**Background**
Builders of small robot arms and humanoids need a smart servo for joints such as elbows, wrists and necks. It is a 24 V unit that takes angle commands over a CAN bus and closes the position loop itself. One link of the robot carries the servo's ears and the next is bolted to its output horn.

**Goals**
- 0.44 N m rated, at about 115 rpm; 2.74 N m at stall for up to 1 s; 142 rpm unloaded.
- Bear 40 N across the horn's face and 20 N along the axis toward the body.
- Turn endlessly. Command ±180° or ±1,024 turns, and know the angle at switch-on without homing.
- Read the output in steps of 0.1° or finer; lost motion at most 1°.
- Hold rated torque indefinitely in still air. Turn at it continuously when bolted to 200 cm² of aluminium. Case at most 70 °C in a 25 °C room.

**Constraints**
- The body drops into a 40.5 x 20.5 mm bracket opening. Ears: four 4.5 mm holes on 49.6 x 10 mm. The output axis is 14.8 mm from the nearer pair of holes, on the centreline.
- Horn: eight M2 threads on a 16 mm circle. The shaft also takes the customers' 6 mm, 25-tooth horns with an M3 centre screw.
- At most 62 mm over the ears, 60 mm high over everything, and 115 g with horn.
- Supply 20 to 25.2 V, with ratings at 24 V. Four conductors: ground, supply, CAN high and CAN low. Servos are chained, four at rated load on one feed fused at 3 A.
- Dry indoor use with light dust; no ingress rating.
- 1,500 a year.
- We have a small precision shop with machining, gear cutting and electronics assembly. Local suppliers offer moulding, casting, sheet metal, heat treatment, coating, grinding and catalogue parts.

**Design reasoning**

**What the joint asks**

At stall, 2.74 N m acts together with 40 N on the horn's face; this sizes teeth, shaft and bearings. Rated running sizes the motor and the heat path. The bracket fixes a 40 x 20 mm body with the output 10 mm from one end. Behind 1 mm walls, a wheel has 18 mm of width.

**1. Motor at one end, boards under the output**

A motor below the output shaft would occupy the place where the output angle is best read. The motor therefore stands at the other end, x = 8.5 from the middle. The gears lie above it. The boards lie under the output, and the lower one reaches under the motor.

The motor is a bought brushless one, 16 mm across and 20 long, giving 24,600 rpm and 25 mN m at 3 A. Its 16.1 mm bore leaves 1.95 mm of side wall, or 1.55 mm under the cooling grooves.

**2. Four meshes, folded onto three gear axes**

142 rpm from 24,600 needs about 173:1. Three meshes do not fit. The last wheel, at module 0.5, can have 34 teeth on a 10-tooth pinion, or 3.4:1. The other two would need 7.1:1 each, and a 71-tooth wheel at module 0.3 is 21 mm across.

Four meshes give 40/10 x 47/13 x 35/10 x 34/10 = 172.1. In a plain row their centres add up to 36.5 mm, too long here. The first and third gears therefore share the axis at x = 1. The second gear, at x = 10, has a hollow hub that stands over a bridge above the motor pinion.

| Axis | Needed | Given |
|---|---|---|
| Output, free | 142 rpm | 24,600 / 172.1 = 143 rpm, before gear drag |
| Output, stall | 2.74 N m | 0.025 x 172.1 x 0.9⁴ = 2.8 N m |
| Motor, rated | 5.3 W / 0.9⁴ = 8.1 W | 9 W continuous, as ordered |

The 0.9 for each mesh is an assumption.

**3. Hardened steel teeth**

At stall the output mesh carries 2.74 / 0.0085 = 322 N and the third mesh about 128 N. Over a 5.3 mm face at module 0.5, 322 / (5.3 x 0.5) = 122 MPa before any form factor, which rules out acetal. All gears are 420 stainless at 54 HRC. Flank stress is estimated at 1,740 MPa of the 1,900 borne for short spells, and has to be tested.

Each compound gear is a pinion whose shortened teeth slide into a star-shaped hole in its wheel. The teeth carry the torque and retaining compound takes up the play. One-piece gears would leave the hob no run-out beside the wheel.

The second and third pinions are cut on their own pins. A 2.5 mm bore would leave only 0.41 mm under the second pinion's roots. Their 2.485 mm journals run in flanged phosphor bronze inserts.

**4. An output shaft between two ball bearings**

Two MR126 bearings, 6 x 12 x 3, sit 15.2 mm apart between centres. The tooth force is 322 / cos 20° = 343 N, of which the upper bearing takes 0.49, or 168 N. The 40 N on the horn adds 40 x 22.1 / 15.2 = 58 N. That makes 226 N of a static 290.

Gear, journals and spline are one piece. At the spline's 5.3 mm root, round the 3 mm thread, stall gives about 104 MPa in torsion.

**5. Reading the angle behind the backlash**

A magnet on the shaft's lower end faces a 12-bit encoder across 1.05 mm of air: 360 / 4,096 = 0.088° a step. Gear play does not enter the reading. Memory keeps the turn count.

With one board at the bottom, the magnet's carrier would reach 18.6 mm below the shaft and stand among the connectors. A second board 10 mm above the drive board cuts that to 7.6 mm.

**6. Three amperes through the chain**

Four servos at 18 W draw 4 x 18 / 24 = 3 A. A common 2.0 mm plug bears 2 A, so the two paralleled sockets have 2.5 mm pitch and 3 A contacts. They stand one above the other, 0.2 mm apart.

Each is 12.4 mm wide between case screws that leave 13.4. Only 0.2 mm of skin would remain beside two screw holes, so a 2 mm slit opens each hole there. Between the boards, supply and ground have two 2 A contacts each.

Eight short motor leads loop past the drive board's end into two plugs. None of them moves with the output.

**7. The case as heat sink**

Of 18 W at rated running, 5.3 W leaves by the horn and 12.7 W stays. A moulded plastic case would hold that heat in. Die casting needs a tool and draft, and the bearing seats would still be machined. At 1,500 a year, all three case pieces are milled from 6061-T6.

Paste fills the 0.05 mm round the motor, and a silicone pad joins the bridge chip to the bottom cover. Through the ears into 200 cm² of aluminium, an estimated 3 K/W gives 12.7 x 3 = 38 K, or 63 °C. A thermistor lets the processor cut the bridge at 70 °C.

**How the pieces are made**

- Top cover, middle case, bottom cover: milled from below and above, the top cover's slope in a third clamping, then anodised with the fits masked. Inside corners take a cutter's radius.
- Horn: turned, broached for the spline, drilled, tapped and anodised.
- Gears: turned, broached where they have a shaped hole, hobbed and hardened. Journals are ground. Shafts beside teeth stay below the root diameter, so that the hob runs clear.
- Pin inserts and magnet carrier: turned.
- Boards: six layers for the drive, four for the sensor.
- Pads and insulating film: die-cut.
- Bought: motor, bearings, magnet, O-rings, screws, spacers, connectors and chips.

**Assembly and service**

1. Press inserts and bearings into the middle case and top cover, with the shaft's O-ring ahead of the upper bearing.
2. Bond the compound gears, the motor pinion, and the carrier with its magnet.
3. Push the motor in from below with paste and fix it with two M1.6 screws from above. Stick the thermistor's pad to its rear.
4. Fit the first gear, second gear, output shaft and third gear, and grease them. The third goes last: its journal passes through the first gear and its wheel overlaps the output wheel.
5. Fit the case O-ring and top cover.
6. Join the boards, plug in the motor, and screw the stack to its two posts.
7. Stick the film and the bridge's pad into the bottom cover, and fit it with four M2 x 35 screws, which clamp all three case pieces.
8. Calibrate the encoder and fit the horn.

For service, the four case screws release the bottom cover and give access to the boards. They also free the top cover, which must be held on meanwhile.

**Check against the brief**

- Bracket opening: met; 40.1 x 20 of 40.5 x 20.5 mm, with the sockets' mouths.
- Size: met; 55.6 of 62 mm over the ears, 53.4 of 60 mm high with the horn screw.
- Mass: not shown; about 101 g of 115, before leads, paste, the smaller chips, the relays and the turn counter with its cell, for which 14 g remain; add up their masses and weigh the first units.
- Ear and horn patterns: met; 4.5 mm holes on 49.6 x 10 mm, the nearer pair 24.8 - 10 = 14.8 mm from the output, and eight M2 threads on 16 mm. Fit of customers' splined horns: to be tested.
- Free speed: to be tested, and likely missed; 143 rpm on the motor's rating, before gear drag, which has under 1% to take. The motor must turn faster at the same stall torque, and its maker has to say what current that needs. Rated running: to be tested. It asks about 8.1 W, for which a motor rated at 8 W is too weak. The motor is therefore ordered with a continuous rating of 9 W at 19,800 rpm, a tenth more in case the meshes lose more than assumed; its maker has to confirm that at 16 x 20 mm, and it may raise the price.
- Stall torque: to be tested; 3% margin on assumed efficiency. The phase plug bears about 2 A for good, so the processor cuts the bridge after 1 s at stall.
- Side load: met, at 78% of the upper bearing's static rating. The 20 N goes through the shaft's collar to the lower bearing: met, as 175 + 18 = 193 N across it and 20 N along it stay below the same 290.
- Travel: met; there is no stop. Angle at switch-on: met within one turn, missed over several. The turn count is lost if the joint is turned more than half a turn unpowered. The sensor board must get a micropower turn counter with its own cell, which runs while the supply is off; the cell's life and room have to be worked out.
- Resolution: met, 0.088° of 0.1°. Lost motion: estimated 0.5° from teeth and journals, or 0.7° with the output shaft's play in its bearings, to be tested. The horn's spline has 0.02 mm of play at a radius of 2.85 mm, another 0.4°. That makes 1.1° of the 1° allowed: missed wherever the centre screw's grip gives way. The horn must be broached closer.
- Holding: estimated 2.3 W and 17 K, to be tested. Continuous running: 63 °C, to be tested; in free air only about a third of the time, holding the load in between.
- Supply window: to be tested. Above 25.2 V the bridge brakes by shorting the winding.
- Four conductors: met; each socket has four contacts. CAN commands and position loop: to be tested; the processor and transceiver must still be placed in the model.
- Chain of four: to be tested; at 24 V the sockets and the feed's fuse run at 100% of their rating. Many fuses carry only about 75% for good, so the feed's type has to be asked of the buyer. At 20 V the same power would take 4 x 18 / 20 = 3.6 A, so in a chain of four each processor limits its servo's draw to 0.75 A. A servo that needs stall torque requires its own feed.
- Dust: to be tested. O-rings close the gear room above, but the socket window is open and the lower bearing has only a narrow gap to the boards.
- Volume: not shown; the hours for 3 x 1,500 = 4,500 milled case pieces and 8 x 1,500 = 12,000 gear parts a year have to be worked out.

Two hazards stay open. There is no slip clutch, so a hard stop at full speed can overload the teeth; that load has to be worked out, and a clutch added if they can't bear it. There is no brake, so a raised load sinks when power is cut, or when the bridge is cut at 70 °C or after 1 s at stall, and can strike or trap someone. Normally closed relays across the motor's phases must then short the winding, so that the load comes down slowly; the sinking speed, and the jolt to the teeth when this happens at full speed, have to be tested. The relays could stand in the 10 mm between the boards or the 9.4 mm over the sensor board, and room there must still be found; until then, safe lowering is missed. The model below still lacks these relays, the turn counter, the processor and the transceiver. It can't be released before all are in, the horn's spline is closer and the motor's maker has confirmed the 9 W and a higher free speed.

design.py (build123d, millimetres) builds the pieces and their assembly, and ends with product, the parts list, where each made piece names the folder of its shop programs. Its other words: bodies: what moves as one, the first standing still; joins: how the copies of a body hold; joints: a tree, each at 0 in the pose drawn; couples: gears, screws, belts and cables; cables: drawn only; order: each copy with the way it comes from, and how far; show: about six seconds of the product at work; stands: false if it is held, hung or bolted down; mounted: what a wall, door or bench holds; yearly: how many are made in a year; spec: the ratings, loads, sizes and flows of such a product; drives: what moves each axis; tools: tool points with their payload. Part 1 of 2:

FILE: design.py
"""24 V CAN bus servo, 40 x 20 x 46: a brushless motor, four spur meshes of 172:1 and two boards in a milled case."""

import functools
import math
from typing import NamedTuple

from build123d import *


# Names that end in _Z are heights above the base; x and y count from the middle of the footprint.

# Case
CASE_L, CASE_W, CORNER_R = 40, 20, 0.7
LOWER_SEAM_Z, UPPER_SEAM_Z, SHOULDER_Z, TOP_Z = 9.5, 30, 44.5, 45.8
OUTPUT_X = -10
CROWN_R, BRIGHT_EDGE = 9.2, 0.5  # the raised top, and the chamfer on it and on the shoulder
SLOPE_FOOT_Z, SLOPE_ANGLE = 41, 45
FLUTE_W, FLUTE_DEPTH, FLUTE_MARGIN, FLUTE_R = 1.2, 0.45, 0.7, 0.4  # the cutter rounds the lower corners
FLUTE_EDGE_Y, FLUTE_PITCH, FLUTES_AT_PITCH = 7.8, 2.5, 6
FLUTE_YS = [-FLUTE_EDGE_Y + k * FLUTE_PITCH for k in range(FLUTES_AT_PITCH)] + [FLUTE_EDGE_Y]
FIN_GROOVES, FIN_Z, FIN_PITCH, FIN_W, FIN_DEPTH = 4, 15.1, 3.5, 1, 0.4  # cooling grooves, from the lowest one's lower edge
FIN_END_MOTOR, FIN_END_OUTPUT, FIN_STEP, FIN_CUTTER_D = 0.9, -17.2, 2.55, 10  # where the lowest ends on the long sides
FIN_RUN_OUT = math.sqrt(FIN_DEPTH * (FIN_CUTTER_D - FIN_DEPTH))
RELIEF, RELIEF_H, BASE_EDGE = 5, 1.4, 0.3  # corner reliefs for the screw heads, and the chamfer round the base
SCREW_X, SCREW_Y, CASE_SCREW_L = 17.7, 7.7, 35
SCREWS = [(sx * SCREW_X, sy * SCREW_Y) for sx in (-1, 1) for sy in (-1, 1)]

# Ears: the standard servo's mounting pattern, 49.6 x 10
EAR_SPAN, EAR_Z, EAR_T, EAR_R, EAR_EDGE = 55.6, 36.9, 2.4, 2, 0.1
EAR_HOLE_D, EAR_PITCH_X, EAR_PITCH_Y, EAR_SLOT_W = 4.5, 49.6, 10, 3

# Horn
HORN_Z, HORN_D, HORN_T, HUB_D, HUB_H, HORN_EDGE = 46.4, 20, 3, 10, 2, 0.2
HORN_HOLES, HORN_CIRCLE_D, HORN_ANGLE, HORN_SCREW_L = 8, 16, -3, 6
HORN_WEB, HORN_BORE_D, CHIP_ROOM_D, CHIP_ROOM_W = 1.4, 3.2, 6.2, 0.5

# Standard 25T servo spline: 6 mm, 25 vee teeth, M3 centre screw
SPLINE_TEETH, SPLINE_D, SPLINE_L, SPLINE_PLAY = 25, 6, 3.5, 0.02
SPLINE_TIP_D, SPLINE_ROOT_D, SPLINE_MINOR_D, VEE_ANGLE = 5.9, 5.3, 5.5, 90  # the shaft's tips and roots, the horn's tips, the gullets

# Threads, and heads as (diameter, height): ISO 7045 inside; outside, the lower binding and pan heads of JIS B 1111
PITCH = {1.6: 0.35, 2: 0.4, 3: 0.5}
ISO_HEAD = {1.6: (3.2, 1.3), 2: (4, 1.6)}
JIS_HEAD = {2: (4.3, 1.3), 3: (5.5, 2)}
M1_6, M2, M3 = PITCH
M2_CLEAR, M1_6_CLEAR = 2.2, 1.8
LEAD_IN, SMALL_LEAD_IN = 0.3, 0.2


class Gear(NamedTuple):
    module: float
    teeth: int
    shift: float
    thinned: float  # its half of the mesh's backlash

    @property
    def pitch_d(self):
        return self.module * self.teeth

    @property
    def tip_d(self):
        return self.pitch_d + 2 * self.module * (1 + self.shift)

    @property
    def root_d(self):
        return self.pitch_d - 2 * self.module * (DEDENDUM - self.shift)


# Gear train: 40/10 x 47/13 x 35/10 x 34/10 = 172.1
# At stall the last two meshes carry 322 and 128 N: 1740 MPa on the flanks, of the 1900 that 54 HRC bears for short spells.
PRESSURE_ANGLE, SHIFT, DEEP_SHIFT = 20, 0.4, 0.5  # the larger shift thickens the rim round the first pinion's bore
FREE, CLOSE = 0.02, 0.015  # teeth are thinned less toward the output: with the journals' play, half a degree at the horn
DEDENDUM, HOB_TIP_R = 1.25, 0.38  # in modules
MOTOR_PINION, FIRST_WHEEL = Gear(0.3, 10, SHIFT, CLOSE), Gear(0.3, 40, -SHIFT, FREE)
FIRST_PINION, SECOND_WHEEL = Gear(0.3, 13, DEEP_SHIFT, FREE), Gear(0.3, 47, -DEEP_SHIFT, FREE)
SECOND_PINION, THIRD_WHEEL = Gear(0.4, 10, SHIFT, CLOSE), Gear(0.4, 35, -SHIFT, CLOSE)
THIRD_PINION, OUTPUT_WHEEL = Gear(0.5, 10, SHIFT, CLOSE), Gear(0.5, 34, -SHIFT, CLOSE)
CENTRE_X = OUTPUT_X + (THIRD_PINION.pitch_d + OUTPUT_WHEEL.pitch_d) / 2
SECOND_X = CENTRE_X + (SECOND_PINION.pitch_d + THIRD_WHEEL.pitch_d) / 2
MOTOR_X = CENTRE_X + (MOTOR_PINION.pitch_d + FIRST_WHEEL.pitch_d) / 2
# A pinion's teeth are turned down to a stub and bonded into its wheel: (stub, the wheel's pilot hole)
STUB = {FIRST_PINION: (4.2, 3.7), SECOND_PINION: (4.4, 3.7), THIRD_PINION: (5.4, 4.6)}
STUB_TIP_GAP, STUB_FLANK_GAP, GEAR_EDGE = 0.01, 0.02, 0.1  # room for the retaining compound, and broken edges
FIRST_WHEEL_W, SECOND_WHEEL_W, THIRD_WHEEL_W, OUTPUT_WHEEL_W = 1, 1.4, 2.7, 5.3
THIRD_STUB_L = 2.8  # it stands proud of its wheel, whose teeth pass under the second gear's upper insert
CUP_D, CUP_BORE_D, CUP_R = 10.4, 8.4, 0.55  # the second wheel's raised hub

# The second and third pinions are cut on their own pins, whose ground journals run in flanged bronze inserts
INSERT_BORE_D, JOURNAL_PLAY, JOURNAL_L, JOURNAL_R = 2.5, 0.015, 2.5, 0.3
JOURNAL_D = INSERT_BORE_D - JOURNAL_PLAY
MOUTH_EDGE = JOURNAL_R  # the chamfer of each bore that a journal runs in clears its fillet
GEAR_BORE_D = 2.53  # the first gear's, on the third's long journal: too small to grind, so reamed 0.045 free before a quench in air
SEAT_D, SEAT_PILOT_D, SEAT_DEPTH, SEAT_REAMED = 3.5, 3.3, 2.5, 2
INSERT_GRIP, INSERT_CLOSES, INSERT_L, FLANGE_D, FLANGE_T = 0.02, 0.01, 1.9, 4.4, 0.3  # the bore is reamed over by what the press closes
THRUST_D, THRUST_H, END_PLAY = 4, 0.2, 0.05  # the third pinion's thrust face over the first gear

# Heights in the gear case
WELL_Z, DECK_Z, RIM_Z, BRIDGE_Z = 28.8, 30, 31.4, 34.8  # middle case
VAULT_Z, CEILING_Z = 38.1, 41  # top cover
MOTOR_PINION_Z, SECOND_WHEEL_Z, OUTPUT_WHEEL_Z, CUP_TOP_Z = 28.3, 30.35, 32.1, 37.6
FIRST_Z = WELL_Z + FLANGE_T + END_PLAY
FIRST_TOP_Z = OUTPUT_WHEEL_Z - THRUST_H - END_PLAY
SECOND_Z = BRIDGE_Z + FLANGE_T + END_PLAY
GEARS_TOP_Z = CEILING_Z - FLANGE_T - END_PLAY
THIRD_WHEEL_TOP_Z = GEARS_TOP_Z - THIRD_STUB_L + THIRD_WHEEL_W

# Inside of the case
WALL, FLOOR, SPIGOT_PLAY = 1, 1.2, 0.03
GEAR_ROOM_R = CASE_W / 2 - WALL
VAULT_R, DECK_R, WELL_R, BRIDGE_R = 8.3, 7.75, 6.4, 3.9
SCREW_BOSS_R, TRAY_R, TRAY_STEP_Z = 2.1, 1.7, 2.1
LEDGE_W, LEDGE_Z = 0.75, 3.1  # stops under both long edges of the drive board, which hangs clear of them on its spacers
LIP_H, LIP_PLAY, LIP_END_X, BAY_INSET, BAY_R = 1, 0.05, -16.2, 0.85, 2.1
BAY_END_X, BAY_TOP_Z, POST_R = -0.4, 24.8, 2.3
POCKET_X, POCKET_Y, POCKET_L, POCKET_W, POCKET_TOP_Z = 4.5, 5.5, 16, 5, 44.3  # lighten the top cover beside the pins
CASE_THREAD_L, BOARD_THREAD_L = 7.2, 4.8
WINDOW_PLAY, WINDOW_END_X = 0.2, -15  # the sockets' window in the output end
WINDOW_SLIT_W = 2  # opens the two screw holes beside the window, so that no skin is left between them

# Output shaft, ball bearings MR126 and O-rings. At stall, with 40 N across the horn, the upper bearing carries 225 N of its static 290.
BEARING_BORE, BEARING_D, BEARING_W, INNER_RING_D, SHOULDER_BORE_D = 6, 12, 3, 7.7, 10.4
BEARING_SEAT_D, SHAFT_D = 11.99, 5.99  # the outer rings are pressed in, and the shaft slides through the inner ones
COLLAR_D, COLLAR_R, SHAFT_THREAD_L = 7, 0.6, 5.5
SHAFT_Z, COLLAR_TOP_Z = WELL_Z - BEARING_W, CEILING_Z - 2 * END_PLAY  # the collar floats between the two inner rings
SHAFT_TOP_Z = HORN_Z + HORN_T + HUB_H - HORN_WEB
SHAFT_CORD, GLAND_D, GLAND_W, RING_RELIEF, SHAFT_HOLE_D = 1, 7.79, 1.15, 0.15, 6.3  # a tenth of squeeze, for a shaft that turns
GLAND_Z = CEILING_Z + BEARING_W + RING_RELIEF
CASE_CORD, SEAL_GROOVE_W, SEAL_GROOVE_DEPTH = 0.6, 0.8, 0.45
MAGNET_D, MAGNET_H, MAGNET_Z, MAGNET_POCKET_D, CARRIER_D = 4, 2, 18.2, 4.1, 5.8
STEM_D, STEM_L, STEM_SEAT_L, SHAFT_BORE_D, SHAFT_BORE_L = 4, 4, 4.6, 3.8, 15

# Motor
MOTOR_D, MOTOR_L, MOTOR_Z, MOTOR_PLAY = 16, 20, 25.8, 0.1
MOTOR_BOSS_D, MOTOR_BOSS_H, MOTOR_SHAFT_D, MOTOR_SHAFT_L = 6, 1, 1.5, 4.4
MOTOR_HOLE_Y, MOTOR_THREAD_L, MOTOR_SCREW_L, MOTOR_SCREW_Z, COUNTERBORE_D = 6, 3, 5, 28.4, 3.4
ROTOR_D, ROTOR_L, AIR_GAP, ROTOR_PLAY = 8, 13, 0.25, 0.03
PINION_ROOM_D, PINION_ROOM_Z, MOTOR_FLAT, BOND_GAP = 4.8, 30.7, 1.35, 0.03

# Boards
BOARD_T, DRIVE_BOARD_Z, SPACER_L, SPACER_D, BOARD_SCREW_L = 1, 3.4, 10, 4, 16
SENSOR_BOARD_Z = DRIVE_BOARD_Z + BOARD_T + SPACER_L
BOARD_PLAY, DRIVE_BOARD_END_X, BOARD_CORNER_R = 0.35, 13.2, 1.8
BAY_PLAY = 0.15  # the bay pilots the sensor board, and with it the whole stack
SPACER_PILOT_D, SPACER_PILOT_L, SPACER_HOLE_D = 2.9, 0.9, 3  # the spacers are soldered into the drive board
POST_X, POST_Y = -3.4, 5.1
POSTS = [(POST_X, -POST_Y), (POST_X, POST_Y)]
# Bus sockets for the standard Molex Mini-SPOX 5264 plug: four ways at 2.5 pitch, side entry, 3 A a contact with AWG 22 leads
BUS_WAYS, BUS_PITCH, BUS_W, BUS_L, BUS_H, BUS_REACH, BUS_PIN_X = 4, 2.5, 12.4, 7.9, 4.9, 6.6, -13.5
BUS_WALL, BUS_DEPTH, BUS_KEY_W, BUS_PIN_D, BUS_HOLE_D = 0.5, 4.8, 4.6, 0.7, 0.9
LEAD_D, LEAD_HOLE_D, LEAD_L = 0.5, 0.8, 2  # leads are clipped after soldering
# Board-to-board headers, 2 mm pitch, 2 A a contact: two rows for the bus, one for the encoder and memory
HEADER_WAYS, HEADER_PITCH, HEADER_X = 3, 2, -9
HEADER_ROWS, HEADER_Y, LOGIC_ROWS, LOGIC_Y = 2, -5.8, 1, 6.3
HEADER_BAR_H, HEADER_PIN_L, RECEPTACLE_H = 2, 6, 6.35
# Motor plugs: Molex Pico-EZmate, three phases and five Hall wires
PLUG_PITCH, PLUG_X, PLUG_L, PLUG_H, PLUG_WALL, PLUG_FLOOR, PLUG_GRIP = 1.2, 10, 4.5, 1.55, 0.6, 0.3, 0.04
PHASES, PHASE_Y, PHASE_WIRE_D, HALL_WIRES, HALL_Y, HALL_WIRE_D = 3, -4.4, 0.7, 5, 3.5, 0.5
WIRE_START_X, WIRE_GAP, PHASE_START_Y, HALL_START_Y = 4, 0.2, -1, 2  # the leads' solder pads on the motor's rear
LOOP_END_X = 17.2  # the leads are 20 long, and lie in a loop past the end of the drive board
# Chips that the case and the magnet are built round
BRIDGE_CHIP_X, BRIDGE_CHIP_Y, BRIDGE_CHIP = 3.1, -4, (7, 5, 1)
ENCODER_CHIP = (4.9, 3.9, 1.75)
PAD_T, PAD_R, FILM_T, FILM_L, FILM_W, FILM_R, FILM_PLAY = 1.5, 0.8, 0.2, 28, 16, 1.7, 0.4
MOTOR_PAD_X, MOTOR_PAD_Y = 9, -4.8  # the second pad, between the motor's rear and the thermistor

UP = (Align.CENTER, Align.CENTER, Align.MIN)
DOWN = (Align.CENTER, Align.CENTER, Align.MAX)


def polar(r, degrees):
    return r * math.cos(math.radians(degrees)), r * math.sin(math.radians(degrees))


def row(count, pitch):
    """Places at even steps about a middle."""
    return [(k - (count - 1) / 2) * pitch for k in range(count)]


# Outlines


def footprint(inset=0):
    with BuildSketch() as outline:
        RectangleRounded(CASE_L - 2 * inset, CASE_W - 2 * inset, CORNER_R - inset)
    return outline.sketch


def stadium(r, x0=OUTPUT_X, x1=SECOND_X):
    """A slot of radius r between two axes."""
    with BuildSketch() as outline:
        with Locations(((x0 + x1) / 2, 0)):
            SlotCenterToCenter(x1 - x0, 2 * r)
    return outline.sketch


def well():
    """Round the lower bearing and the first wheel, which it centres until the third gear's journal is through."""
    with BuildSketch() as outline:
        with Locations((OUTPUT_X, 0), (CENTRE_X, 0)):
            Circle(WELL_R)
    return outline.sketch


def ceiling_pockets():
    with BuildSketch() as outline:
        with Locations((POCKET_X, -POCKET_Y), (POCKET_X, POCKET_Y)):
            SlotOverall(POCKET_L, POCKET_W)
    return outline.sketch


def ear_outline():
    with BuildSketch() as outline:
        RectangleRounded(EAR_SPAN, CASE_W, EAR_R)
        with GridLocations(EAR_PITCH_X, EAR_PITCH_Y, 2, 2):
            Circle(EAR_HOLE_D / 2, mode=Mode.SUBTRACT)
        with GridLocations(EAR_SPAN, EAR_PITCH_Y, 2, 2):
            Rectangle(EAR_SPAN - EAR_PITCH_X, EAR_SLOT_W, mode=Mode.SUBTRACT)
    return outline.sketch


def room(inset, corner_r, end_x=None, ledge=0):
    """The inside of the lower case, clear of the screw bosses; end_x ends it short of the motor, and a ledge narrows it."""
    x0, x1 = -CASE_L / 2 + WALL + inset, CASE_L / 2 - WALL - inset if end_x is None else end_x
    with BuildSketch() as outline:
        with Locations(((x0 + x1) / 2, 0)):
            Rectangle(x1 - x0, CASE_W - 2 * (WALL + inset + ledge))
        with Locations(*SCREWS):
            Circle(SCREW_BOSS_R + inset, mode=Mode.SUBTRACT)
        fillet(outline.vertices(), corner_r)
    return outline.sketch


def between_ledges():
    return room(0, TRAY_R, ledge=LEDGE_W)


def tray_floor():
    """The deepest part of the bottom cover, between the corner reliefs."""
    kept = RELIEF + TRAY_STEP_Z - RELIEF_H
    with BuildSketch() as outline:
        RectangleRounded(CASE_L - 2 * kept, CASE_W - 2 * (WALL + LEDGE_W), TRAY_R)
        RectangleRounded(CASE_L - 2 * WALL, CASE_W - 2 * kept, TRAY_R)
        add(between_ledges(), mode=Mode.INTERSECT)
    return outline.sketch


def reliefs():
    with BuildSketch() as outline:
        with GridLocations(CASE_L, CASE_W, 2, 2):
            RectangleRounded(2 * RELIEF, 2 * RELIEF, RELIEF - (CASE_L / 2 - SCREW_X))
    return outline.sketch


def lip_outline():
    with BuildSketch() as outline:
        add(room(LIP_PLAY, TRAY_R))
        with Locations((LIP_END_X, 0)):
            Rectangle(CASE_L, CASE_W, align=(Align.MAX, Align.CENTER), mode=Mode.SUBTRACT)
    return outline.sketch


def lower_bay():
    return room(BAY_INSET, BAY_R, BAY_END_X)


def upper_bay():
    """The room above the sensor board, between and beside its two posts."""
    post_face_x, gap = POST_X - POST_R, 2 * (POST_Y - POST_R)
    with BuildSketch() as outline:
        add(room(BAY_INSET, BAY_R, post_face_x))
        with Locations((BAY_END_X, 0)):
            RectangleRounded(BAY_END_X - OUTPUT_X, gap, BAY_R, align=(Align.MAX, Align.CENTER))
    return outline.sketch


def window():
    with BuildSketch() as outline:
        with Locations((WINDOW_END_X, 0)):
            Rectangle(CASE_L / 2, BUS_W + 2 * WINDOW_PLAY, align=(Align.MAX, Align.CENTER))
    return outline.sketch


def window_slits():
    with BuildSketch() as outline:
        with Locations((-SCREW_X, 0)):
            SlotCenterToCenter(2 * SCREW_Y, WINDOW_SLIT_W, rotation=90)
    return outline.sketch


def fin_ends(k):
    """Where the cutter of groove k, counted from below, stops on the long sides: output end, motor end."""
    return FIN_END_OUTPUT + k * FIN_STEP - FIN_RUN_OUT, FIN_END_MOTOR + k * FIN_STEP + FIN_RUN_OUT


def fin_groove(k):
    """A groove round each end of the case, running out on the cutter's radius."""
    x0, x1 = fin_ends(k)
    with BuildSketch() as outline:
        add(footprint(-FIN_DEPTH))
        add(footprint(FIN_DEPTH), mode=Mode.SUBTRACT)
        with Locations(((x0 + x1) / 2, 0)):
            Rectangle(x1 - x0, 2 * CASE_W, mode=Mode.SUBTRACT)
            with GridLocations(x1 - x0, CASE_W - 2 * FIN_DEPTH + FIN_CUTTER_D, 2, 2):
                Circle(FIN_CUTTER_D / 2)
    return outline.sketch


def half_tooth(gear, r):
    """Half the angle that an involute tooth takes at radius r."""
    alpha = math.radians(PRESSURE_ANGLE)
    here = math.acos(min(1, gear.pitch_d / 2 * math.cos(alpha) / r))
    thickness = gear.module * (math.pi / 2 + 2 * gear.shift * math.tan(alpha)) - gear.thinned
    return math.degrees(thickness / gear.pitch_d + math.tan(alpha) - alpha - math.tan(here) + here)


def root_fillet(gear):
    """(radius, angle from the middle of the gap) along the fillet that the hob's rounded tip leaves, from the root up."""
    alpha, pitch_r, tip_r = math.radians(PRESSURE_ANGLE), gear.pitch_d / 2, HOB_TIP_R * gear.module
    sunk = pitch_r - gear.root_d / 2 - tip_r
    aside = gear.module * (math.pi / 4 - DEDENDUM * math.tan(alpha)) - tip_r * (1 - math.sin(alpha)) / math.cos(alpha) + gear.thinned / 2
    points = []
    for normal in map(math.radians, (90, 65, 45, 30, PRESSURE_ANGLE)):
        ray = sunk / math.sin(normal) + tip_r
        u, v = ray * math.cos(normal), pitch_r - ray * math.sin(normal)
        points.append((math.hypot(u, v), math.degrees(math.atan2(u, v) - (sunk / math.tan(normal) - aside) / pitch_r)))
    return points


@functools.cache
def teeth_outline(gear):
    """Involute teeth, the first on +x."""
    tip, step = gear.tip_d / 2, 360 / gear.teeth
    blend = [(r, step / 2 - angle) for r, angle in root_fillet(gear)]
    (root, at_root), foot = blend[0], blend[-1][0]
    flank = [blend[-1], *[(r, half_tooth(gear, r)) for r in (foot + (tip - foot) * part for part in (0.15, 0.4, 0.7))], (tip, half_tooth(gear, tip))]
    with BuildSketch() as outline:
        with BuildLine():
            for middle in (k * step for k in range(gear.teeth)):
                for side in (-1, 1):
                    for curve in (blend, flank):
                        Spline(*[polar(r, middle + side * angle) for r, angle in curve])
                CenterArc((0, 0), tip, middle - flank[-1][1], 2 * flank[-1][1])
                CenterArc((0, 0), root, middle + at_root, step - 2 * at_root)
        make_face()
    return outline.sketch


def star_hole(pinion):
    """The broached hole for a pinion's stub: the tips centre it, and the flanks carry the torque."""
    tip, pilot = STUB[pinion][0] / 2 + STUB_TIP_GAP, STUB[pinion][1] / 2
    flank = [(r, half_tooth(pinion, r) + math.degrees(STUB_FLANK_GAP / r)) for r in (pilot, (pilot + tip) / 2, tip)]
    step = 360 / pinion.teeth
    with BuildSketch() as hole:
        with BuildLine():
            for middle in (k * step for k in range(pinion.teeth)):
                for side in (-1, 1):
                    Spline(*[polar(r, middle + side * angle) for r, angle in flank])
                CenterArc((0, 0), tip, middle - flank[-1][1], 2 * flank[-1][1])
                Line(polar(pilot, middle + flank[0][1]), polar(pilot, middle + step - flank[0][1]))
        make_face()
    return hole.sketch


def gullets(root_d):
    """The vees between the spline's teeth, one on +x."""
    depth = (SPLINE_D - SPLINE_ROOT_D) / 2
    half_width = depth * math.tan(math.radians(VEE_ANGLE / 2))
    with BuildSketch() as outline:
        with PolarLocations(root_d / 2, SPLINE_TEETH):
            Polygon((0, 0), (depth, -half_width), (depth, half_width), align=None)
    return outline.sketch


def serration():
    """The horn's broached hole."""
    with BuildSketch() as outline:
        Circle(SPLINE_D / 2)
        add(gullets(SPLINE_ROOT_D + SPLINE_PLAY), mode=Mode.SUBTRACT)
        Circle(SPLINE_MINOR_D / 2)
    return outline.sketch


def flatted_shaft(play=0):
    """The motor's shaft end, with its flat toward +x."""
    with BuildSketch() as outline:
        Circle((MOTOR_SHAFT_D + play) / 2)
        with Locations((MOTOR_FLAT + (play - MOTOR_SHAFT_D) / 2, 0)):
            Rectangle(MOTOR_SHAFT_D, MOTOR_SHAFT_D, align=(Align.MIN, Align.CENTER), mode=Mode.SUBTRACT)
    return outline.sketch


def section(corners):
    """The half section of a turned piece, from (diameter, height) corners."""
    with BuildSketch(Plane.XZ) as half:
        Polygon(*[(d / 2, z) for d, z in corners], align=None)
    return half.sketch


def rims(part, d):
    """A part's circular edges of one diameter, from the lowest up."""
    return part.edges().filter_by(GeomType.CIRCLE).filter_by(lambda edge: math.isclose(edge.radius, d / 2)).sort_by(Axis.Z)


def lead_in(d, size):
    """The cone that a countersink takes from a mouth at z = 0, for a hole that runs down."""
    return Solid.make_cone(d / 2, d / 2 + size, size, Plane.XY.offset(-size))


# Case


def ear_plate():
    with BuildPart() as plate:
        extrude(ear_outline(), EAR_T)
        chamfer([edge for k in (0, -1) for edge in plate.edges().group_by(Axis.Z)[k]], EAR_EDGE)
    return plate.part


def make_top_cover():
    level = lambda z: Plane.XY.offset(z - UPPER_SEAM_Z)
    slope = Plane((CASE_L / 2, 0, SLOPE_FOOT_Z - UPPER_SEAM_Z)).rotated((0, SLOPE_ANGLE, 0))
    under = lambda x, z: Location((x, 0, z - UPPER_SEAM_Z), (180, 0, 0))
    with BuildPart() as cover:
        extrude(footprint(), SHOULDER_Z - UPPER_SEAM_Z)
        chamfer(cover.edges().group_by(Axis.Z)[-1], BRIGHT_EDGE)
        extrude(level(SHOULDER_Z) * stadium(CROWN_R, OUTPUT_X, CASE_L / 2), TOP_Z - SHOULDER_Z)
        chamfer(cover.edges().group_by(Axis.Z)[-1], BRIGHT_EDGE)
        # Fluted slope over the motor end
        split(bisect_by=slope, keep=Keep.BOTTOM)
        with BuildSketch(slope):
            with Locations(*[(-FLUTE_MARGIN, y) for y in FLUTE_YS]):
                RectangleRounded(CASE_W / 2, FLUTE_W, FLUTE_R, align=(Align.MAX, Align.CENTER))
        extrude(amount=-FLUTE_DEPTH, mode=Mode.SUBTRACT)
        add(level(EAR_Z) * ear_plate())
        # Gear room, whose mouth takes the middle case's spigot
        extrude(stadium(GEAR_ROOM_R), VAULT_Z - UPPER_SEAM_Z, mode=Mode.SUBTRACT)
        chamfer(cover.faces().sort_by(Axis.Z)[0].inner_wires().edges(), SMALL_LEAD_IN)
        extrude(level(VAULT_Z) * stadium(VAULT_R), CEILING_Z - VAULT_Z, mode=Mode.SUBTRACT)
        extrude(level(CEILING_Z) * ceiling_pockets(), POCKET_TOP_Z - CEILING_Z, mode=Mode.SUBTRACT)
        # Bearing seat, relief over the inner ring, O-ring gland and shaft hole
        with Locations(under(OUTPUT_X, CEILING_Z)):
            for d, depth in output_bores():
                Cylinder(d / 2, depth, align=DOWN, mode=Mode.SUBTRACT)
            add(lead_in(BEARING_SEAT_D, LEAD_IN), mode=Mode.SUBTRACT)
        with Locations(under(OUTPUT_X, GLAND_Z)):
            add(lead_in(GLAND_D, SMALL_LEAD_IN), mode=Mode.SUBTRACT)
        # Seats of the pin inserts
        with Locations(under(CENTRE_X, CEILING_Z), under(SECOND_X, CEILING_Z)):
            Cylinder(SEAT_PILOT_D / 2, SEAT_DEPTH, align=DOWN, mode=Mode.SUBTRACT)
            Cylinder(SEAT_D / 2, SEAT_REAMED, align=DOWN, mode=Mode.SUBTRACT)
            add(lead_in(SEAT_D, SMALL_LEAD_IN), mode=Mode.SUBTRACT)
        with Locations(*SCREWS):
            Cylinder(M2 / 2, CASE_THREAD_L, align=UP, mode=Mode.SUBTRACT)
            Cylinder((M2 - PITCH[M2]) / 2, CASE_THREAD_L + 3 * PITCH[M2], align=UP, mode=Mode.SUBTRACT)
    return cover.part


def output_bores():
    """The top cover's stepped bore: (diameter, depth from the ceiling)."""
    relief = BEARING_W + RING_RELIEF
    return [(BEARING_SEAT_D, BEARING_W), (SHOULDER_BORE_D, relief), (GLAND_D, relief + GLAND_W), (SHAFT_HOLE_D, TOP_Z - CEILING_Z)]


def make_middle_case():
    level = lambda z: Plane.XY.offset(z - LOWER_SEAM_Z)
    at = lambda x, y, z: (x, y, z - LOWER_SEAM_Z)
    lip_z, spigot_r = LOWER_SEAM_Z - LIP_H, GEAR_ROOM_R - SPIGOT_PLAY
    with BuildPart() as case:
        extrude(footprint(), UPPER_SEAM_Z - LOWER_SEAM_Z)
        for k in range(FIN_GROOVES):
            extrude(level(FIN_Z + k * FIN_PITCH) * fin_groove(k), FIN_W, mode=Mode.SUBTRACT)
        # Spigot for the top cover, on an O-ring groove
        extrude(level(UPPER_SEAM_Z) * stadium(spigot_r - SEAL_GROOVE_DEPTH), SEAL_GROOVE_W)
        extrude(level(UPPER_SEAM_Z + SEAL_GROOVE_W) * stadium(spigot_r), RIM_Z - UPPER_SEAM_Z - SEAL_GROOVE_W)
        chamfer(case.edges().group_by(Axis.Z)[-1], SMALL_LEAD_IN)
        # Gear deck, the bridge that carries the second gear over the motor pinion, and the first wheel's well
        extrude(level(DECK_Z) * stadium(DECK_R), RIM_Z - DECK_Z, mode=Mode.SUBTRACT)
        with Locations(at(SECOND_X, 0, DECK_Z)):
            Cylinder(BRIDGE_R, BRIDGE_Z - DECK_Z, align=UP)
        extrude(level(WELL_Z) * well(), BRIDGE_Z - WELL_Z, mode=Mode.SUBTRACT)
        # Bearing seat and relief, over a lip that keeps the grease from the boards
        with Locations(at(OUTPUT_X, 0, WELL_Z)):
            Cylinder(BEARING_SEAT_D / 2, BEARING_W, align=DOWN, mode=Mode.SUBTRACT)
            Cylinder(SHOULDER_BORE_D / 2, BEARING_W + RING_RELIEF, align=DOWN, mode=Mode.SUBTRACT)
            Cylinder(SHAFT_HOLE_D / 2, WELL_Z - BAY_TOP_Z, align=DOWN, mode=Mode.SUBTRACT)
            add(lead_in(BEARING_SEAT_D, LEAD_IN), mode=Mode.SUBTRACT)
        with Locations(at(CENTRE_X, 0, WELL_Z), at(SECOND_X, 0, BRIDGE_Z)):
            Cylinder(SEAT_PILOT_D / 2, SEAT_DEPTH, align=DOWN, mode=Mode.SUBTRACT)
            Cylinder(SEAT_D / 2, SEAT_REAMED, align=DOWN, mode=Mode.SUBTRACT)
            add(lead_in(SEAT_D, SMALL_LEAD_IN), mode=Mode.SUBTRACT)
        # Lip for the bottom cover
        extrude(level(lip_z) * lip_outline(), LIP_H)
        chamfer(case.edges().group_by(Axis.Z)[0], SMALL_LEAD_IN)
        # Motor chamber, the pilot for its boss, and the pinion's room, which opens into the well
        with Locations(Location(at(MOTOR_X, 0, lip_z), (180, 0, 0))):
            for d, z in motor_bores():
                Cylinder(d / 2, z - lip_z, align=DOWN, mode=Mode.SUBTRACT)
            add(lead_in(MOTOR_D + MOTOR_PLAY, LEAD_IN), mode=Mode.SUBTRACT)
        with Locations(*[at(MOTOR_X, y, DECK_Z) for y in (-MOTOR_HOLE_Y, MOTOR_HOLE_Y)]):
            Cylinder(COUNTERBORE_D / 2, DECK_Z - MOTOR_SCREW_Z, align=DOWN, mode=Mode.SUBTRACT)
            Cylinder(M1_6_CLEAR / 2, DECK_Z - MOTOR_Z, align=DOWN, mode=Mode.SUBTRACT)
        # Board bay with two tapped posts, and the upper socket's window
        post_z = SENSOR_BOARD_Z + BOARD_T
        extrude(level(lip_z) * lower_bay(), post_z - lip_z, mode=Mode.SUBTRACT)
        extrude(level(lip_z) * offset(lower_bay(), SMALL_LEAD_IN, mode=Mode.PRIVATE), SMALL_LEAD_IN, taper=45, mode=Mode.SUBTRACT)
        extrude(level(post_z) * upper_bay(), BAY_TOP_Z - post_z, mode=Mode.SUBTRACT)
        for opening in (window(), window_slits()):
            extrude(level(lip_z) * opening, SENSOR_BOARD_Z + WINDOW_PLAY - lip_z, mode=Mode.SUBTRACT)
        with Locations(*[at(x, y, post_z) for x, y in POSTS]):
            Cylinder(M2 / 2, BOARD_THREAD_L, align=UP, mode=Mode.SUBTRACT)
            Cylinder((M2 - PITCH[M2]) / 2, BOARD_THREAD_L + 3 * PITCH[M2], align=UP, mode=Mode.SUBTRACT)
        with Locations(*SCREWS):
            Cylinder(M2_CLEAR / 2, UPPER_SEAM_Z - LOWER_SEAM_Z, align=UP, mode=Mode.SUBTRACT)
    return case.part


def motor_bores():
    """The middle case's stepped bore: (diameter, height of its end)."""
    return [(MOTOR_D + MOTOR_PLAY, MOTOR_Z), (MOTOR_BOSS_D, MOTOR_Z + 2 * MOTOR_BOSS_H), (PINION_ROOM_D, PINION_ROOM_Z)]


def make_bottom_cover():
    level = Plane.XY.offset
    sill_z = DRIVE_BOARD_Z + BOARD_T - WINDOW_PLAY
    with BuildPart() as cover:
        extrude(footprint(), LOWER_SEAM_Z)
        chamfer(cover.edges().group_by(Axis.Z)[0], BASE_EDGE)
        extrude(reliefs(), RELIEF_H, mode=Mode.SUBTRACT)
        extrude(level(LEDGE_Z) * room(0, TRAY_R), LOWER_SEAM_Z - LEDGE_Z, mode=Mode.SUBTRACT)
        chamfer(cover.faces().sort_by(Axis.Z)[-1].inner_wires().edges(), SMALL_LEAD_IN)
        extrude(level(TRAY_STEP_Z) * between_ledges(), LEDGE_Z - TRAY_STEP_Z, mode=Mode.SUBTRACT)
        extrude(level(FLOOR) * tray_floor(), TRAY_STEP_Z - FLOOR, mode=Mode.SUBTRACT)
        for opening in (window(), window_slits()):
            extrude(level(sill_z) * opening, LOWER_SEAM_Z - sill_z, mode=Mode.SUBTRACT)
        with Locations(*SCREWS):
            Cylinder(M2_CLEAR / 2, LOWER_SEAM_Z, align=UP, mode=Mode.SUBTRACT)
    return cover.part


def make_pin_insert():
    """Flange below z = 0, shank above."""
    d, e = SEAT_D + INSERT_GRIP, GEAR_EDGE
    with BuildPart() as insert:
        revolve(section([(INSERT_BORE_D + 2 * MOUTH_EDGE, -FLANGE_T), (FLANGE_D, -FLANGE_T), (FLANGE_D, 0), (d, 0), (d, INSERT_L - 2 * e), (d - 2 * e, INSERT_L),
                         (INSERT_BORE_D, INSERT_L), (INSERT_BORE_D, MOUTH_EDGE - FLANGE_T)]), Axis.Z)
    return insert.part


# Gears


def make_motor_pinion():
    length = MOTOR_Z + MOTOR_SHAFT_L - MOTOR_PINION_Z
    with BuildPart() as pinion:
        extrude(teeth_outline(MOTOR_PINION), length)
        extrude(flatted_shaft(BOND_GAP), length, mode=Mode.SUBTRACT)
    return pinion.part


def stub_teeth(gear, length, stub_l):
    """A pinion's teeth, with their stub from z = 0 up."""
    stub_d, e, beyond = STUB[gear][0], GEAR_EDGE, 2 * gear.tip_d
    with BuildPart() as teeth:
        extrude(teeth_outline(gear), length)
        revolve(section([(stub_d - 6 * e, -e), (beyond, -e), (beyond, stub_l), (stub_d, stub_l), (stub_d, 2 * e)]), Axis.Z, mode=Mode.SUBTRACT)
    return teeth.part


def make_first_pinion():
    length = FIRST_TOP_Z - FIRST_Z
    with BuildPart() as pinion:
        add(stub_teeth(FIRST_PINION, length, FIRST_WHEEL_W))
        Cylinder(GEAR_BORE_D / 2, length, align=UP, mode=Mode.SUBTRACT)
        chamfer(rims(pinion, GEAR_BORE_D)[-1], MOUTH_EDGE)
    return pinion.part


def make_second_pinion():
    length = GEARS_TOP_Z - SECOND_Z
    with BuildPart() as pinion:
        add(stub_teeth(SECOND_PINION, length, CUP_TOP_Z - SECOND_Z))
        with Locations((0, 0, -JOURNAL_L)):
            add(rod(JOURNAL_D, length + 2 * JOURNAL_L, LEAD_IN))
        fillet(rims(pinion, JOURNAL_D)[1:-1], JOURNAL_R)
    return pinion.part


def make_third_pinion():
    """Its long journal passes through the first gear, and bends with 450 MPa at stall."""
    length = GEARS_TOP_Z - OUTPUT_WHEEL_Z
    with BuildPart() as pinion:
        add(stub_teeth(THIRD_PINION, length, THIRD_STUB_L))
        Cylinder(THRUST_D / 2, length + THRUST_H, align=UP)
        with Locations((0, 0, -JOURNAL_L)):
            add(rod(JOURNAL_D, GEARS_TOP_Z - FIRST_Z + 2 * JOURNAL_L, LEAD_IN))
        fillet(rims(pinion, JOURNAL_D)[1:-1], JOURNAL_R)
    return pinion.part


def flat_wheel(gear, width, pinion):
    with BuildPart() as wheel:
        extrude(teeth_outline(gear), width)
        extrude(star_hole(pinion), width, mode=Mode.SUBTRACT)
    return wheel.part


def make_first_wheel():
    return flat_wheel(FIRST_WHEEL, FIRST_WHEEL_W, FIRST_PINION)


def make_second_wheel():
    """Its hollow hub stands over the bridge and lifts the pinion to the third wheel."""
    height = CUP_TOP_Z - SECOND_WHEEL_Z
    with BuildPart() as wheel:
        extrude(teeth_outline(SECOND_WHEEL), SECOND_WHEEL_W)
        Cylinder(CUP_D / 2, height, align=UP)
        chamfer(wheel.edges().sort_by(Axis.Z)[-1], LEAD_IN)
        Cylinder(CUP_BORE_D / 2, SECOND_Z - SECOND_WHEEL_Z, align=UP, mode=Mode.SUBTRACT)
        fillet([rims(wheel, CUP_D)[0], rims(wheel, CUP_BORE_D)[-1]], CUP_R)
        extrude(star_hole(SECOND_PINION), height, mode=Mode.SUBTRACT)
    return wheel.part


def make_third_wheel():
    return flat_wheel(THIRD_WHEEL, THIRD_WHEEL_W, THIRD_PINION)


def make_output_gear():
    """Gear, journals and spline in one piece; the lower end is z = 0."""
    top, collar, collar_top = SHAFT_TOP_Z - SHAFT_Z, WELL_Z - SHAFT_Z, COLLAR_TOP_Z - SHAFT_Z
    spline_z, vee_depth = top - SPLINE_L, (SPLINE_D - SPLINE_ROOT_D) / 2
    run_out = Solid.make_cone(0, vee_depth * math.tan(math.radians(VEE_ANGLE / 2)), vee_depth, Plane((0, 0, 0), (0, -1, 0), (1, 0, 0)), 180)
    with BuildPart() as shaft:
        revolve(section([(0, 0), (SHAFT_D - 2 * SMALL_LEAD_IN, 0), (SHAFT_D, SMALL_LEAD_IN), (SHAFT_D, collar), (COLLAR_D, collar),
                         (COLLAR_D, collar_top), (SHAFT_D, collar_top), (SHAFT_D, spline_z - 2 * LEAD_IN), (SPLINE_TIP_D, spline_z - LEAD_IN),
                         (SPLINE_TIP_D, top - LEAD_IN), (SPLINE_TIP_D - 2 * LEAD_IN, top), (0, top)]), Axis.Z)
        extrude(Plane.XY.offset(OUTPUT_WHEEL_Z - SHAFT_Z) * teeth_outline(OUTPUT_WHEEL), OUTPUT_WHEEL_W)
        fillet(rims(shaft, COLLAR_D)[1:-1], COLLAR_R)
        # The vees run out on the cutter's cone
        extrude(Plane.XY.offset(spline_z) * gullets(SPLINE_ROOT_D), SPLINE_L, mode=Mode.SUBTRACT)
        with Locations((0, 0, spline_z)), PolarLocations(SPLINE_ROOT_D / 2, SPLINE_TEETH):
            add(run_out, mode=Mode.SUBTRACT)
        with Locations((0, 0, top)):
            Cylinder(M3 / 2, SHAFT_THREAD_L, align=DOWN, mode=Mode.SUBTRACT)
            Cylinder((M3 - PITCH[M3]) / 2, top, align=DOWN, mode=Mode.SUBTRACT)
        Cylinder(SHAFT_BORE_D / 2, SHAFT_BORE_L, align=UP, mode=Mode.SUBTRACT)
        Cylinder(STEM_D / 2, STEM_SEAT_L, align=UP, mode=Mode.SUBTRACT)
    return shaft.part


def make_magnet_carrier():
    """Not magnetic, so that the steel shaft stays out of the encoder's field. It passes through the lower bearing, so the shaft lifts out with it."""
    head = SHAFT_Z - MAGNET_Z
    with BuildPart() as carrier:
        Cylinder(CARRIER_D / 2, head, align=UP)
        Cylinder((STEM_D - BOND_GAP) / 2, head + STEM_L, align=UP)
        chamfer([carrier.edges().sort_by(Axis.Z)[k] for k in (0, -1)], SMALL_LEAD_IN)
        Cylinder(MAGNET_POCKET_D / 2, MAGNET_H, align=UP, mode=Mode.SUBTRACT)
    return carrier.part


def make_horn():
    depth = SHAFT_TOP_Z - HORN_Z
    with BuildPart() as horn:
        Cylinder(HORN_D / 2, HORN_T, align=UP)
        chamfer(horn.edges().filter_by(GeomType.CIRCLE), HORN_EDGE)
        Cylinder(HUB_D / 2, HORN_T + HUB_H, align=UP)
        chamfer(horn.edges().sort_by(Axis.Z)[-1], HORN_EDGE)
        extrude(serration(), depth, mode=Mode.SUBTRACT)
        with Locations((0, 0, depth)):
            Cylinder(CHIP_ROOM_D / 2, CHIP_ROOM_W, align=DOWN, mode=Mode.SUBTRACT)
        Cone(SPLINE_D / 2 + GEAR_EDGE, SPLINE_D / 2 - LEAD_IN, LEAD_IN + GEAR_EDGE, align=UP, mode=Mode.SUBTRACT)
        Cylinder(HORN_BORE_D / 2, HORN_T + HUB_H, align=UP, mode=Mode.SUBTRACT)
        with PolarLocations(HORN_CIRCLE_D / 2, HORN_HOLES):
            Cylinder(M2 / 2, HORN_T, align=UP, mode=Mode.SUBTRACT)
    return horn.part


# Boards and what lies under them


def bus_leads():
    return [(BUS_PIN_X, y) for y in row(BUS_WAYS, BUS_PITCH)]


def header_leads(rows, middle_y):
    return [(HEADER_X + x, middle_y + y) for x in row(HEADER_WAYS, HEADER_PITCH) for y in row(rows, HEADER_PITCH)]


def drive_board_outline():
    return room(BOARD_PLAY, BOARD_CORNER_R, DRIVE_BOARD_END_X)


def sensor_board_outline():
    return room(BAY_INSET + BAY_PLAY, BAY_R, BAY_END_X - BAY_PLAY)


def bare_board(outline, post_hole_d):
    with BuildPart() as board:
        extrude(outline, BOARD_T)
        with Locations(*POSTS):
            Cylinder(post_hole_d / 2, BOARD_T, align=UP, mode=Mode.SUBTRACT)
        with Locations(*bus_leads()):
            Cylinder(BUS_HOLE_D / 2, BOARD_T, align=UP, mode=Mode.SUBTRACT)
        with Locations(*header_leads(HEADER_ROWS, HEADER_Y), *header_leads(LOGIC_ROWS, LOGIC_Y)):
            Cylinder(LEAD_HOLE_D / 2, BOARD_T, align=UP, mode=Mode.SUBTRACT)
    return board.part


def make_drive_board():
    return bare_board(drive_board_outline(), SPACER_HOLE_D)


def make_sensor_board():
    return bare_board(sensor_board_outline(), M2_CLEAR)


def make_thermal_pad():
    with BuildPart() as pad:
        with BuildSketch():
            RectangleRounded(*BRIDGE_CHIP[:2], PAD_R)
        extrude(amount=PAD_T)
    return pad.part


def make_insulating_film():
    """Notched for the thermal pad."""
    with BuildPart() as film:
        with BuildSketch():
            RectangleRounded(FILM_L, FILM_W, FILM_R)
            with Locations((BRIDGE_CHIP_X, BRIDGE_CHIP_Y + BRIDGE_CHIP[1] / 2 + FILM_PLAY)):
                RectangleRounded(BRIDGE_CHIP[0] + 2 * FILM_PLAY, FILM_W, PAD_R + FILM_PLAY, align=(Align.CENTER, Align.MAX), mode=Mode.SUBTRACT)
        extrude(amount=FILM_T)
    return film.part


# Bought parts


def make_motor():
    """Can and stator; the front face is z = 0."""
    with BuildPart() as motor:
        Cylinder(MOTOR_D / 2, MOTOR_L, align=DOWN)
        chamfer(motor.edges().filter_by(GeomType.CIRCLE), LEAD_IN)
        Cylinder(MOTOR_BOSS_D / 2 - SPIGOT_PLAY / 2, MOTOR_BOSS_H, align=UP)
        chamfer(motor.edges().sort_by(Axis.Z)[-1], SMALL_LEAD_IN)
        with Locations((0, 0, -MOTOR_L / 2)):
            Cylinder(ROTOR_D / 2 + AIR_GAP, ROTOR_L + 2 * END_PLAY, mode=Mode.SUBTRACT)
        with Locations((0, 0, WALL - MOTOR_L)):
            Cylinder((MOTOR_SHAFT_D + ROTOR_PLAY) / 2, MOTOR_L + MOTOR_BOSS_H, align=UP, mode=Mode.SUBTRACT)
        with Locations((0, -MOTOR_HOLE_Y), (0, MOTOR_HOLE_Y)):
            Cylinder(M1_6 / 2, MOTOR_THREAD_L, align=DOWN, mode=Mode.SUBTRACT)
    return motor.part


def make_motor_rotor():
    """The end of the flat is the pinion's shoulder."""
    shoulder = MOTOR_PINION_Z - MOTOR_Z
    with BuildPart() as rotor:
        with Locations((0, 0, shoulder)):
            Cylinder(MOTOR_SHAFT_D / 2, shoulder + MOTOR_L - WALL - AIR_GAP, align=DOWN)
        extrude(flatted_shaft(), MOTOR_SHAFT_L)
        chamfer(rotor.edges().group_by(Axis.Z)[-1], GEAR_EDGE)
        with Locations((0, 0, -MOTOR_L / 2)):
            Cylinder(ROTOR_D / 2, ROTOR_L)
    return rotor.part


def ring(bore, d, height, edge=0):
    with BuildPart() as part:
        Cylinder(d / 2, height, align=UP)
        Cylinder(bore / 2, height, align=UP, mode=Mode.SUBTRACT)
        if edge:
            chamfer(part.edges().filter_by(GeomType.CIRCLE), edge)
    return part.part


def make_bearing_outer_ring():
    return ring(INNER_RING_D + END_PLAY, BEARING_D, BEARING_W, GEAR_EDGE)


def make_bearing_inner_ring():
    return ring(BEARING_BORE, INNER_RING_D, BEARING_W, GEAR_EDGE)


def make_spacer():
    with BuildPart() as spacer:
        Cylinder(SPACER_D / 2, SPACER_L, align=UP)
        Cylinder(SPACER_PILOT_D / 2, SPACER_PILOT_L, align=DOWN)
        Cylinder(M2_CLEAR / 2, 2 * SPACER_L, mode=Mode.SUBTRACT)
    return spacer.part


def rod(d, length, edge):
    with BuildPart() as part:
        Cylinder(d / 2, length, align=UP)
        chamfer(part.edges().filter_by(GeomType.CIRCLE), edge)
    return part.part


def make_magnet():
    return rod(MAGNET_D, MAGNET_H, 1.5 * GEAR_EDGE)


def make_shaft_seal():
    with BuildPart() as seal:
        Torus((BEARING_BORE + SHAFT_CORD) / 2, SHAFT_CORD / 2)
    return seal.part


def make_case_seal():
    """An O-ring as it lies in the spigot's groove."""
    path = stadium(GEAR_ROOM_R - SPIGOT_PLAY - SEAL_GROOVE_DEPTH + CASE_CORD / 2).wire()
    with BuildPart() as seal:
        with BuildSketch(Plane(path @ 0, z_dir=path % 0)):
            Circle(CASE_CORD / 2)
        sweep(path=path)
    return seal.part

def pan_screw(d, length, heads):
    """With its cross recess; the head bears on z = 0."""
    head_d, head_h = heads[d]
    with BuildPart() as screw:
        Cylinder(head_d / 2, head_h, align=UP)
        fillet(screw.edges().sort_by(Axis.Z)[-1], 0.7 * head_h)
        Cylinder(d / 2, length, align=DOWN)
        chamfer(screw.edges().sort_by(Axis.Z)[0], 0.6 * PITCH[d])
        for plane in (Plane.XZ, Plane.YZ):
            with BuildSketch(plane):
                Polygon((-0.55 * d, head_h), (-0.15 * d, 0.25 * head_h), (0.15 * d, 0.25 * head_h), (0.55 * d, head_h), align=None)
            extrude(amount=0.12 * d, both=True, mode=Mode.SUBTRACT)
    return screw.part


def make_horn_screw():
    return pan_screw(M3, HORN_SCREW_L, JIS_HEAD)


def make_case_screw():
    return pan_screw(M2, CASE_SCREW_L, JIS_HEAD)


def make_board_screw():
    return pan_screw(M2, BOARD_SCREW_L, ISO_HEAD)


def make_motor_screw():
    return pan_screw(M1_6, MOTOR_SCREW_L, ISO_HEAD)


def make_bus_socket():
    """The leads stand along y at the origin, and the keyed mouth faces -x."""
    with BuildPart() as socket:
        with Locations((-BUS_REACH, 0)):
            Box(BUS_L, BUS_W, BUS_H, align=(Align.MIN, Align.CENTER, Align.MIN))
        with BuildSketch(Plane.YZ.offset(-BUS_REACH)):
            with Locations((0, BUS_H / 2)):
                Rectangle(BUS_W - 2 * BUS_WALL, BUS_H - 2 * BUS_WALL)
                Rectangle(BUS_KEY_W, BUS_H / 2, align=(Align.CENTER, Align.MIN))
        extrude(amount=BUS_DEPTH, mode=Mode.SUBTRACT)
        with BuildSketch(Plane.YZ.offset(2 * BUS_WALL - BUS_REACH)):
            with Locations(*[(y, BUS_H / 3) for y in row(BUS_WAYS, BUS_PITCH)]):
                Circle(BUS_PIN_D / 2)
        extrude(amount=BUS_DEPTH)
        with GridLocations(0, BUS_PITCH, 1, BUS_WAYS):
            Cylinder(BUS_PIN_D / 2, LEAD_L, align=DOWN)
    return socket.part


def pin_strip(rows):
    with BuildPart() as header:
        Box(HEADER_WAYS * HEADER_PITCH, rows * HEADER_PITCH, HEADER_BAR_H, align=UP)
        with GridLocations(HEADER_PITCH, HEADER_PITCH, HEADER_WAYS, rows):
            Box(LEAD_D, LEAD_D, HEADER_BAR_H + HEADER_PIN_L, align=UP)
            Box(LEAD_D, LEAD_D, LEAD_L, align=DOWN)
    return header.part


def socket_strip(rows):
    with BuildPart() as receptacle:
        Box(HEADER_WAYS * HEADER_PITCH, rows * HEADER_PITCH, RECEPTACLE_H, align=UP)
        with GridLocations(HEADER_PITCH, HEADER_PITCH, HEADER_WAYS, rows):
            Box(LEAD_D, LEAD_D, LEAD_L, align=DOWN)
            with Locations((0, 0, RECEPTACLE_H)):
                Box(LEAD_D, LEAD_D, RECEPTACLE_H - WALL, align=DOWN, mode=Mode.SUBTRACT)
    return receptacle.part


def make_pin_header():
    return pin_strip(HEADER_ROWS)


def make_pin_receptacle():
    return socket_strip(HEADER_ROWS)


def make_logic_header():
    return pin_strip(LOGIC_ROWS)


def make_logic_receptacle():
    return socket_strip(LOGIC_ROWS)


def plug_outline(ways, grip=0):
    """A motor plug from above: its wires leave toward +x, and the narrower tail keys it."""
    with BuildSketch() as outline:
        Rectangle(PLUG_L - 2 * PLUG_WALL + grip, ways * PLUG_PITCH + PLUG_WALL + grip)
        Rectangle(PLUG_L / 2, ways * PLUG_PITCH, align=(Align.MIN, Align.CENTER))
    return outline.sketch


def motor_socket(ways):
    with BuildPart() as socket:
        Box(PLUG_L, ways * PLUG_PITCH + 3 * PLUG_WALL, PLUG_H, align=UP)
        extrude(Plane.XY.offset(PLUG_FLOOR) * plug_outline(ways), PLUG_H, mode=Mode.SUBTRACT)
    return socket.part


def motor_plug(ways):
    with BuildPart() as plug:
        extrude(plug_outline(ways, PLUG_GRIP), PLUG_H - PLUG_FLOOR)
    return plug.part


def make_phase_socket():
    return motor_socket(PHASES)


def make_phase_plug():
    return motor_plug(PHASES)


def make_hall_socket():
    return motor_socket(HALL_WIRES)


def make_hall_plug():
    return motor_plug(HALL_WIRES)


def chip(size):
    with BuildPart() as body:
        Box(*size, align=UP)
        chamfer(body.edges().group_by(Axis.Z)[-1], GEAR_EDGE)
    return body.part


def make_bridge_chip():
    return chip(BRIDGE_CHIP)


def make_encoder_chip():
    return chip(ENCODER_CHIP)


def meshed(pinion, wheel, wheel_angle, toward):
    """The angle at which a pinion meshes with its wheel, when it stands in the direction `toward` from it."""
    return (toward + 180 - (180 - wheel.teeth * (toward - wheel_angle)) / pinion.teeth) % 360


THIRD_ANGLE = meshed(THIRD_PINION, OUTPUT_WHEEL, HORN_ANGLE, 0)
SECOND_ANGLE = meshed(SECOND_PINION, THIRD_WHEEL, THIRD_ANGLE, 0)
FIRST_ANGLE = meshed(FIRST_PINION, SECOND_WHEEL, SECOND_ANGLE, 180)
MOTOR_ANGLE = meshed(MOTOR_PINION, FIRST_WHEEL, FIRST_ANGLE, 0)


def upright(x, y, z, angle=0):
    return Location((x, y, z), (0, 0, angle))


def hanging(x, y, z, angle=0):
    return Location((x, y, z), (180, 0, -angle))


if __name__ == "__main__":
    insert, outer_ring, inner_ring = make_pin_insert(), make_bearing_outer_ring(), make_bearing_inner_ring()
    case_screw, board_screw, motor_screw = make_case_screw(), make_board_screw(), make_motor_screw()
    bus_socket, spacer = make_bus_socket(), make_spacer()
    pad, bearing_zs = make_thermal_pad(), (WELL_Z - BEARING_W, CEILING_Z)
    assembly = Compound(children=[
        upright(0, 0, LOWER_SEAM_Z) * make_middle_case(),  # Middle case-1
        upright(0, 0, UPPER_SEAM_Z) * make_top_cover(),  # Top cover-1
        upright(0, 0, 0) * make_bottom_cover(),  # Bottom cover-1
        *[hanging(x, y, RELIEF_H) * case_screw for x, y in SCREWS],  # Case screw
        upright(0, 0, UPPER_SEAM_Z + SEAL_GROOVE_W / 2) * make_case_seal(),  # Case seal-1
        upright(OUTPUT_X, 0, GLAND_Z + GLAND_W / 2) * make_shaft_seal(),  # Shaft seal-1
        *[hanging(x, 0, z) * insert for x, z in ((CENTRE_X, WELL_Z), (SECOND_X, BRIDGE_Z))],  # Pin insert
        *[upright(x, 0, CEILING_Z) * insert for x in (CENTRE_X, SECOND_X)],  # Pin insert
        upright(MOTOR_X, 0, MOTOR_Z) * make_motor(),  # Motor-1
        upright(MOTOR_X, 0, MOTOR_Z, MOTOR_ANGLE) * make_motor_rotor(),  # Motor rotor-1
        *[upright(MOTOR_X, y, MOTOR_SCREW_Z) * motor_screw for y in (-MOTOR_HOLE_Y, MOTOR_HOLE_Y)],  # Motor screw
        upright(MOTOR_X, 0, MOTOR_PINION_Z, MOTOR_ANGLE) * make_motor_pinion(),  # Motor pinion-1
        upright(CENTRE_X, 0, FIRST_Z, FIRST_ANGLE) * make_first_wheel(),  # First wheel-1
        upright(CENTRE_X, 0, FIRST_Z, FIRST_ANGLE) * make_first_pinion(),  # First pinion-1
        upright(SECOND_X, 0, SECOND_WHEEL_Z, SECOND_ANGLE) * make_second_wheel(),  # Second wheel-1
        upright(SECOND_X, 0, SECOND_Z, SECOND_ANGLE) * make_second_pinion(),  # Second pinion-1
        hanging(CENTRE_X, 0, THIRD_WHEEL_TOP_Z, THIRD_ANGLE) * make_third_wheel(),  # Third wheel-1
        hanging(CENTRE_X, 0, GEARS_TOP_Z, THIRD_ANGLE) * make_third_pinion(),  # Third pinion-1
        upright(OUTPUT_X, 0, SHAFT_Z, HORN_ANGLE) * make_output_gear(),  # Output gear-1
        *[upright(OUTPUT_X, 0, z) * outer_ring for z in bearing_zs],  # Bearing outer ring
        *[upright(OUTPUT_X, 0, z) * inner_ring for z in bearing_zs],  # Bearing inner ring
        upright(OUTPUT_X, 0, MAGNET_Z) * make_magnet_carrier(),  # Magnet carrier-1
        upright(OUTPUT_X, 0, MAGNET_Z) * make_magnet(),  # Magnet-1
        upright(OUTPUT_X, 0, HORN_Z, HORN_ANGLE) * make_horn(),  # Horn-1
        upright(OUTPUT_X, 0, HORN_Z + HORN_T + HUB_H, HORN_ANGLE) * make_horn_screw(),  # Horn screw-1
        upright(0, 0, SENSOR_BOARD_Z) * make_sensor_board(),  # Sensor board-1
        upright(OUTPUT_X, 0, SENSOR_BOARD_Z + BOARD_T) * make_encoder_chip(),  # Encoder chip-1
        upright(0, 0, DRIVE_BOARD_Z) * make_drive_board(),  # Drive board-1
        hanging(BRIDGE_CHIP_X, BRIDGE_CHIP_Y, DRIVE_BOARD_Z) * make_bridge_chip(),  # Bridge chip-1
        upright(BUS_PIN_X, 0, DRIVE_BOARD_Z + BOARD_T) * bus_socket,  # Bus socket-1
        hanging(BUS_PIN_X, 0, SENSOR_BOARD_Z) * bus_socket,  # Bus socket-2
        upright(HEADER_X, HEADER_Y, DRIVE_BOARD_Z + BOARD_T) * make_pin_header(),  # Pin header-1
        hanging(HEADER_X, HEADER_Y, SENSOR_BOARD_Z) * make_pin_receptacle(),  # Pin receptacle-1
        upright(HEADER_X, LOGIC_Y, DRIVE_BOARD_Z + BOARD_T) * make_logic_header(),  # Logic header-1
        hanging(HEADER_X, LOGIC_Y, SENSOR_BOARD_Z) * make_logic_receptacle(),  # Logic receptacle-1
        *[upright(x, y, DRIVE_BOARD_Z + BOARD_T) * spacer for x, y in POSTS],  # Spacer
        *[hanging(x, y, DRIVE_BOARD_Z) * board_screw for x, y in POSTS],  # Board screw
        hanging(PLUG_X, PHASE_Y, DRIVE_BOARD_Z) * make_phase_socket(),  # Phase socket-1
        hanging(PLUG_X, PHASE_Y, DRIVE_BOARD_Z - PLUG_FLOOR) * make_phase_plug(),  # Phase plug-1
        hanging(PLUG_X, HALL_Y, DRIVE_BOARD_Z) * make_hall_socket(),  # Hall socket-1
        hanging(PLUG_X, HALL_Y, DRIVE_BOARD_Z - PLUG_FLOOR) * make_hall_plug(),  # Hall plug-1
        upright(BRIDGE_CHIP_X, BRIDGE_CHIP_Y, FLOOR) * pad,  # Thermal pad-1
        hanging(MOTOR_PAD_X, MOTOR_PAD_Y, MOTOR_Z - MOTOR_L) * pad,  # Thermal pad-2
        upright(0, 0, FLOOR) * make_insulating_film(),  # Insulating film-1
    ])


def made(name, material, finish, **more):
    return {name: {"folder": name.lower().replace(" ", "_"), "material": material, "finish": finish, **more}}


def bought(name, sold_as, material, finish, grams, **more):
    return {name: {"bought": sold_as, "material": material, "finish": finish, "grams": grams, **more}}


def tapped(d, x, y, z0, z1):
    return {"male": False, "d": d, "pitch": PITCH[d], "from": [x, y, z0], "to": [x, y, z1]}
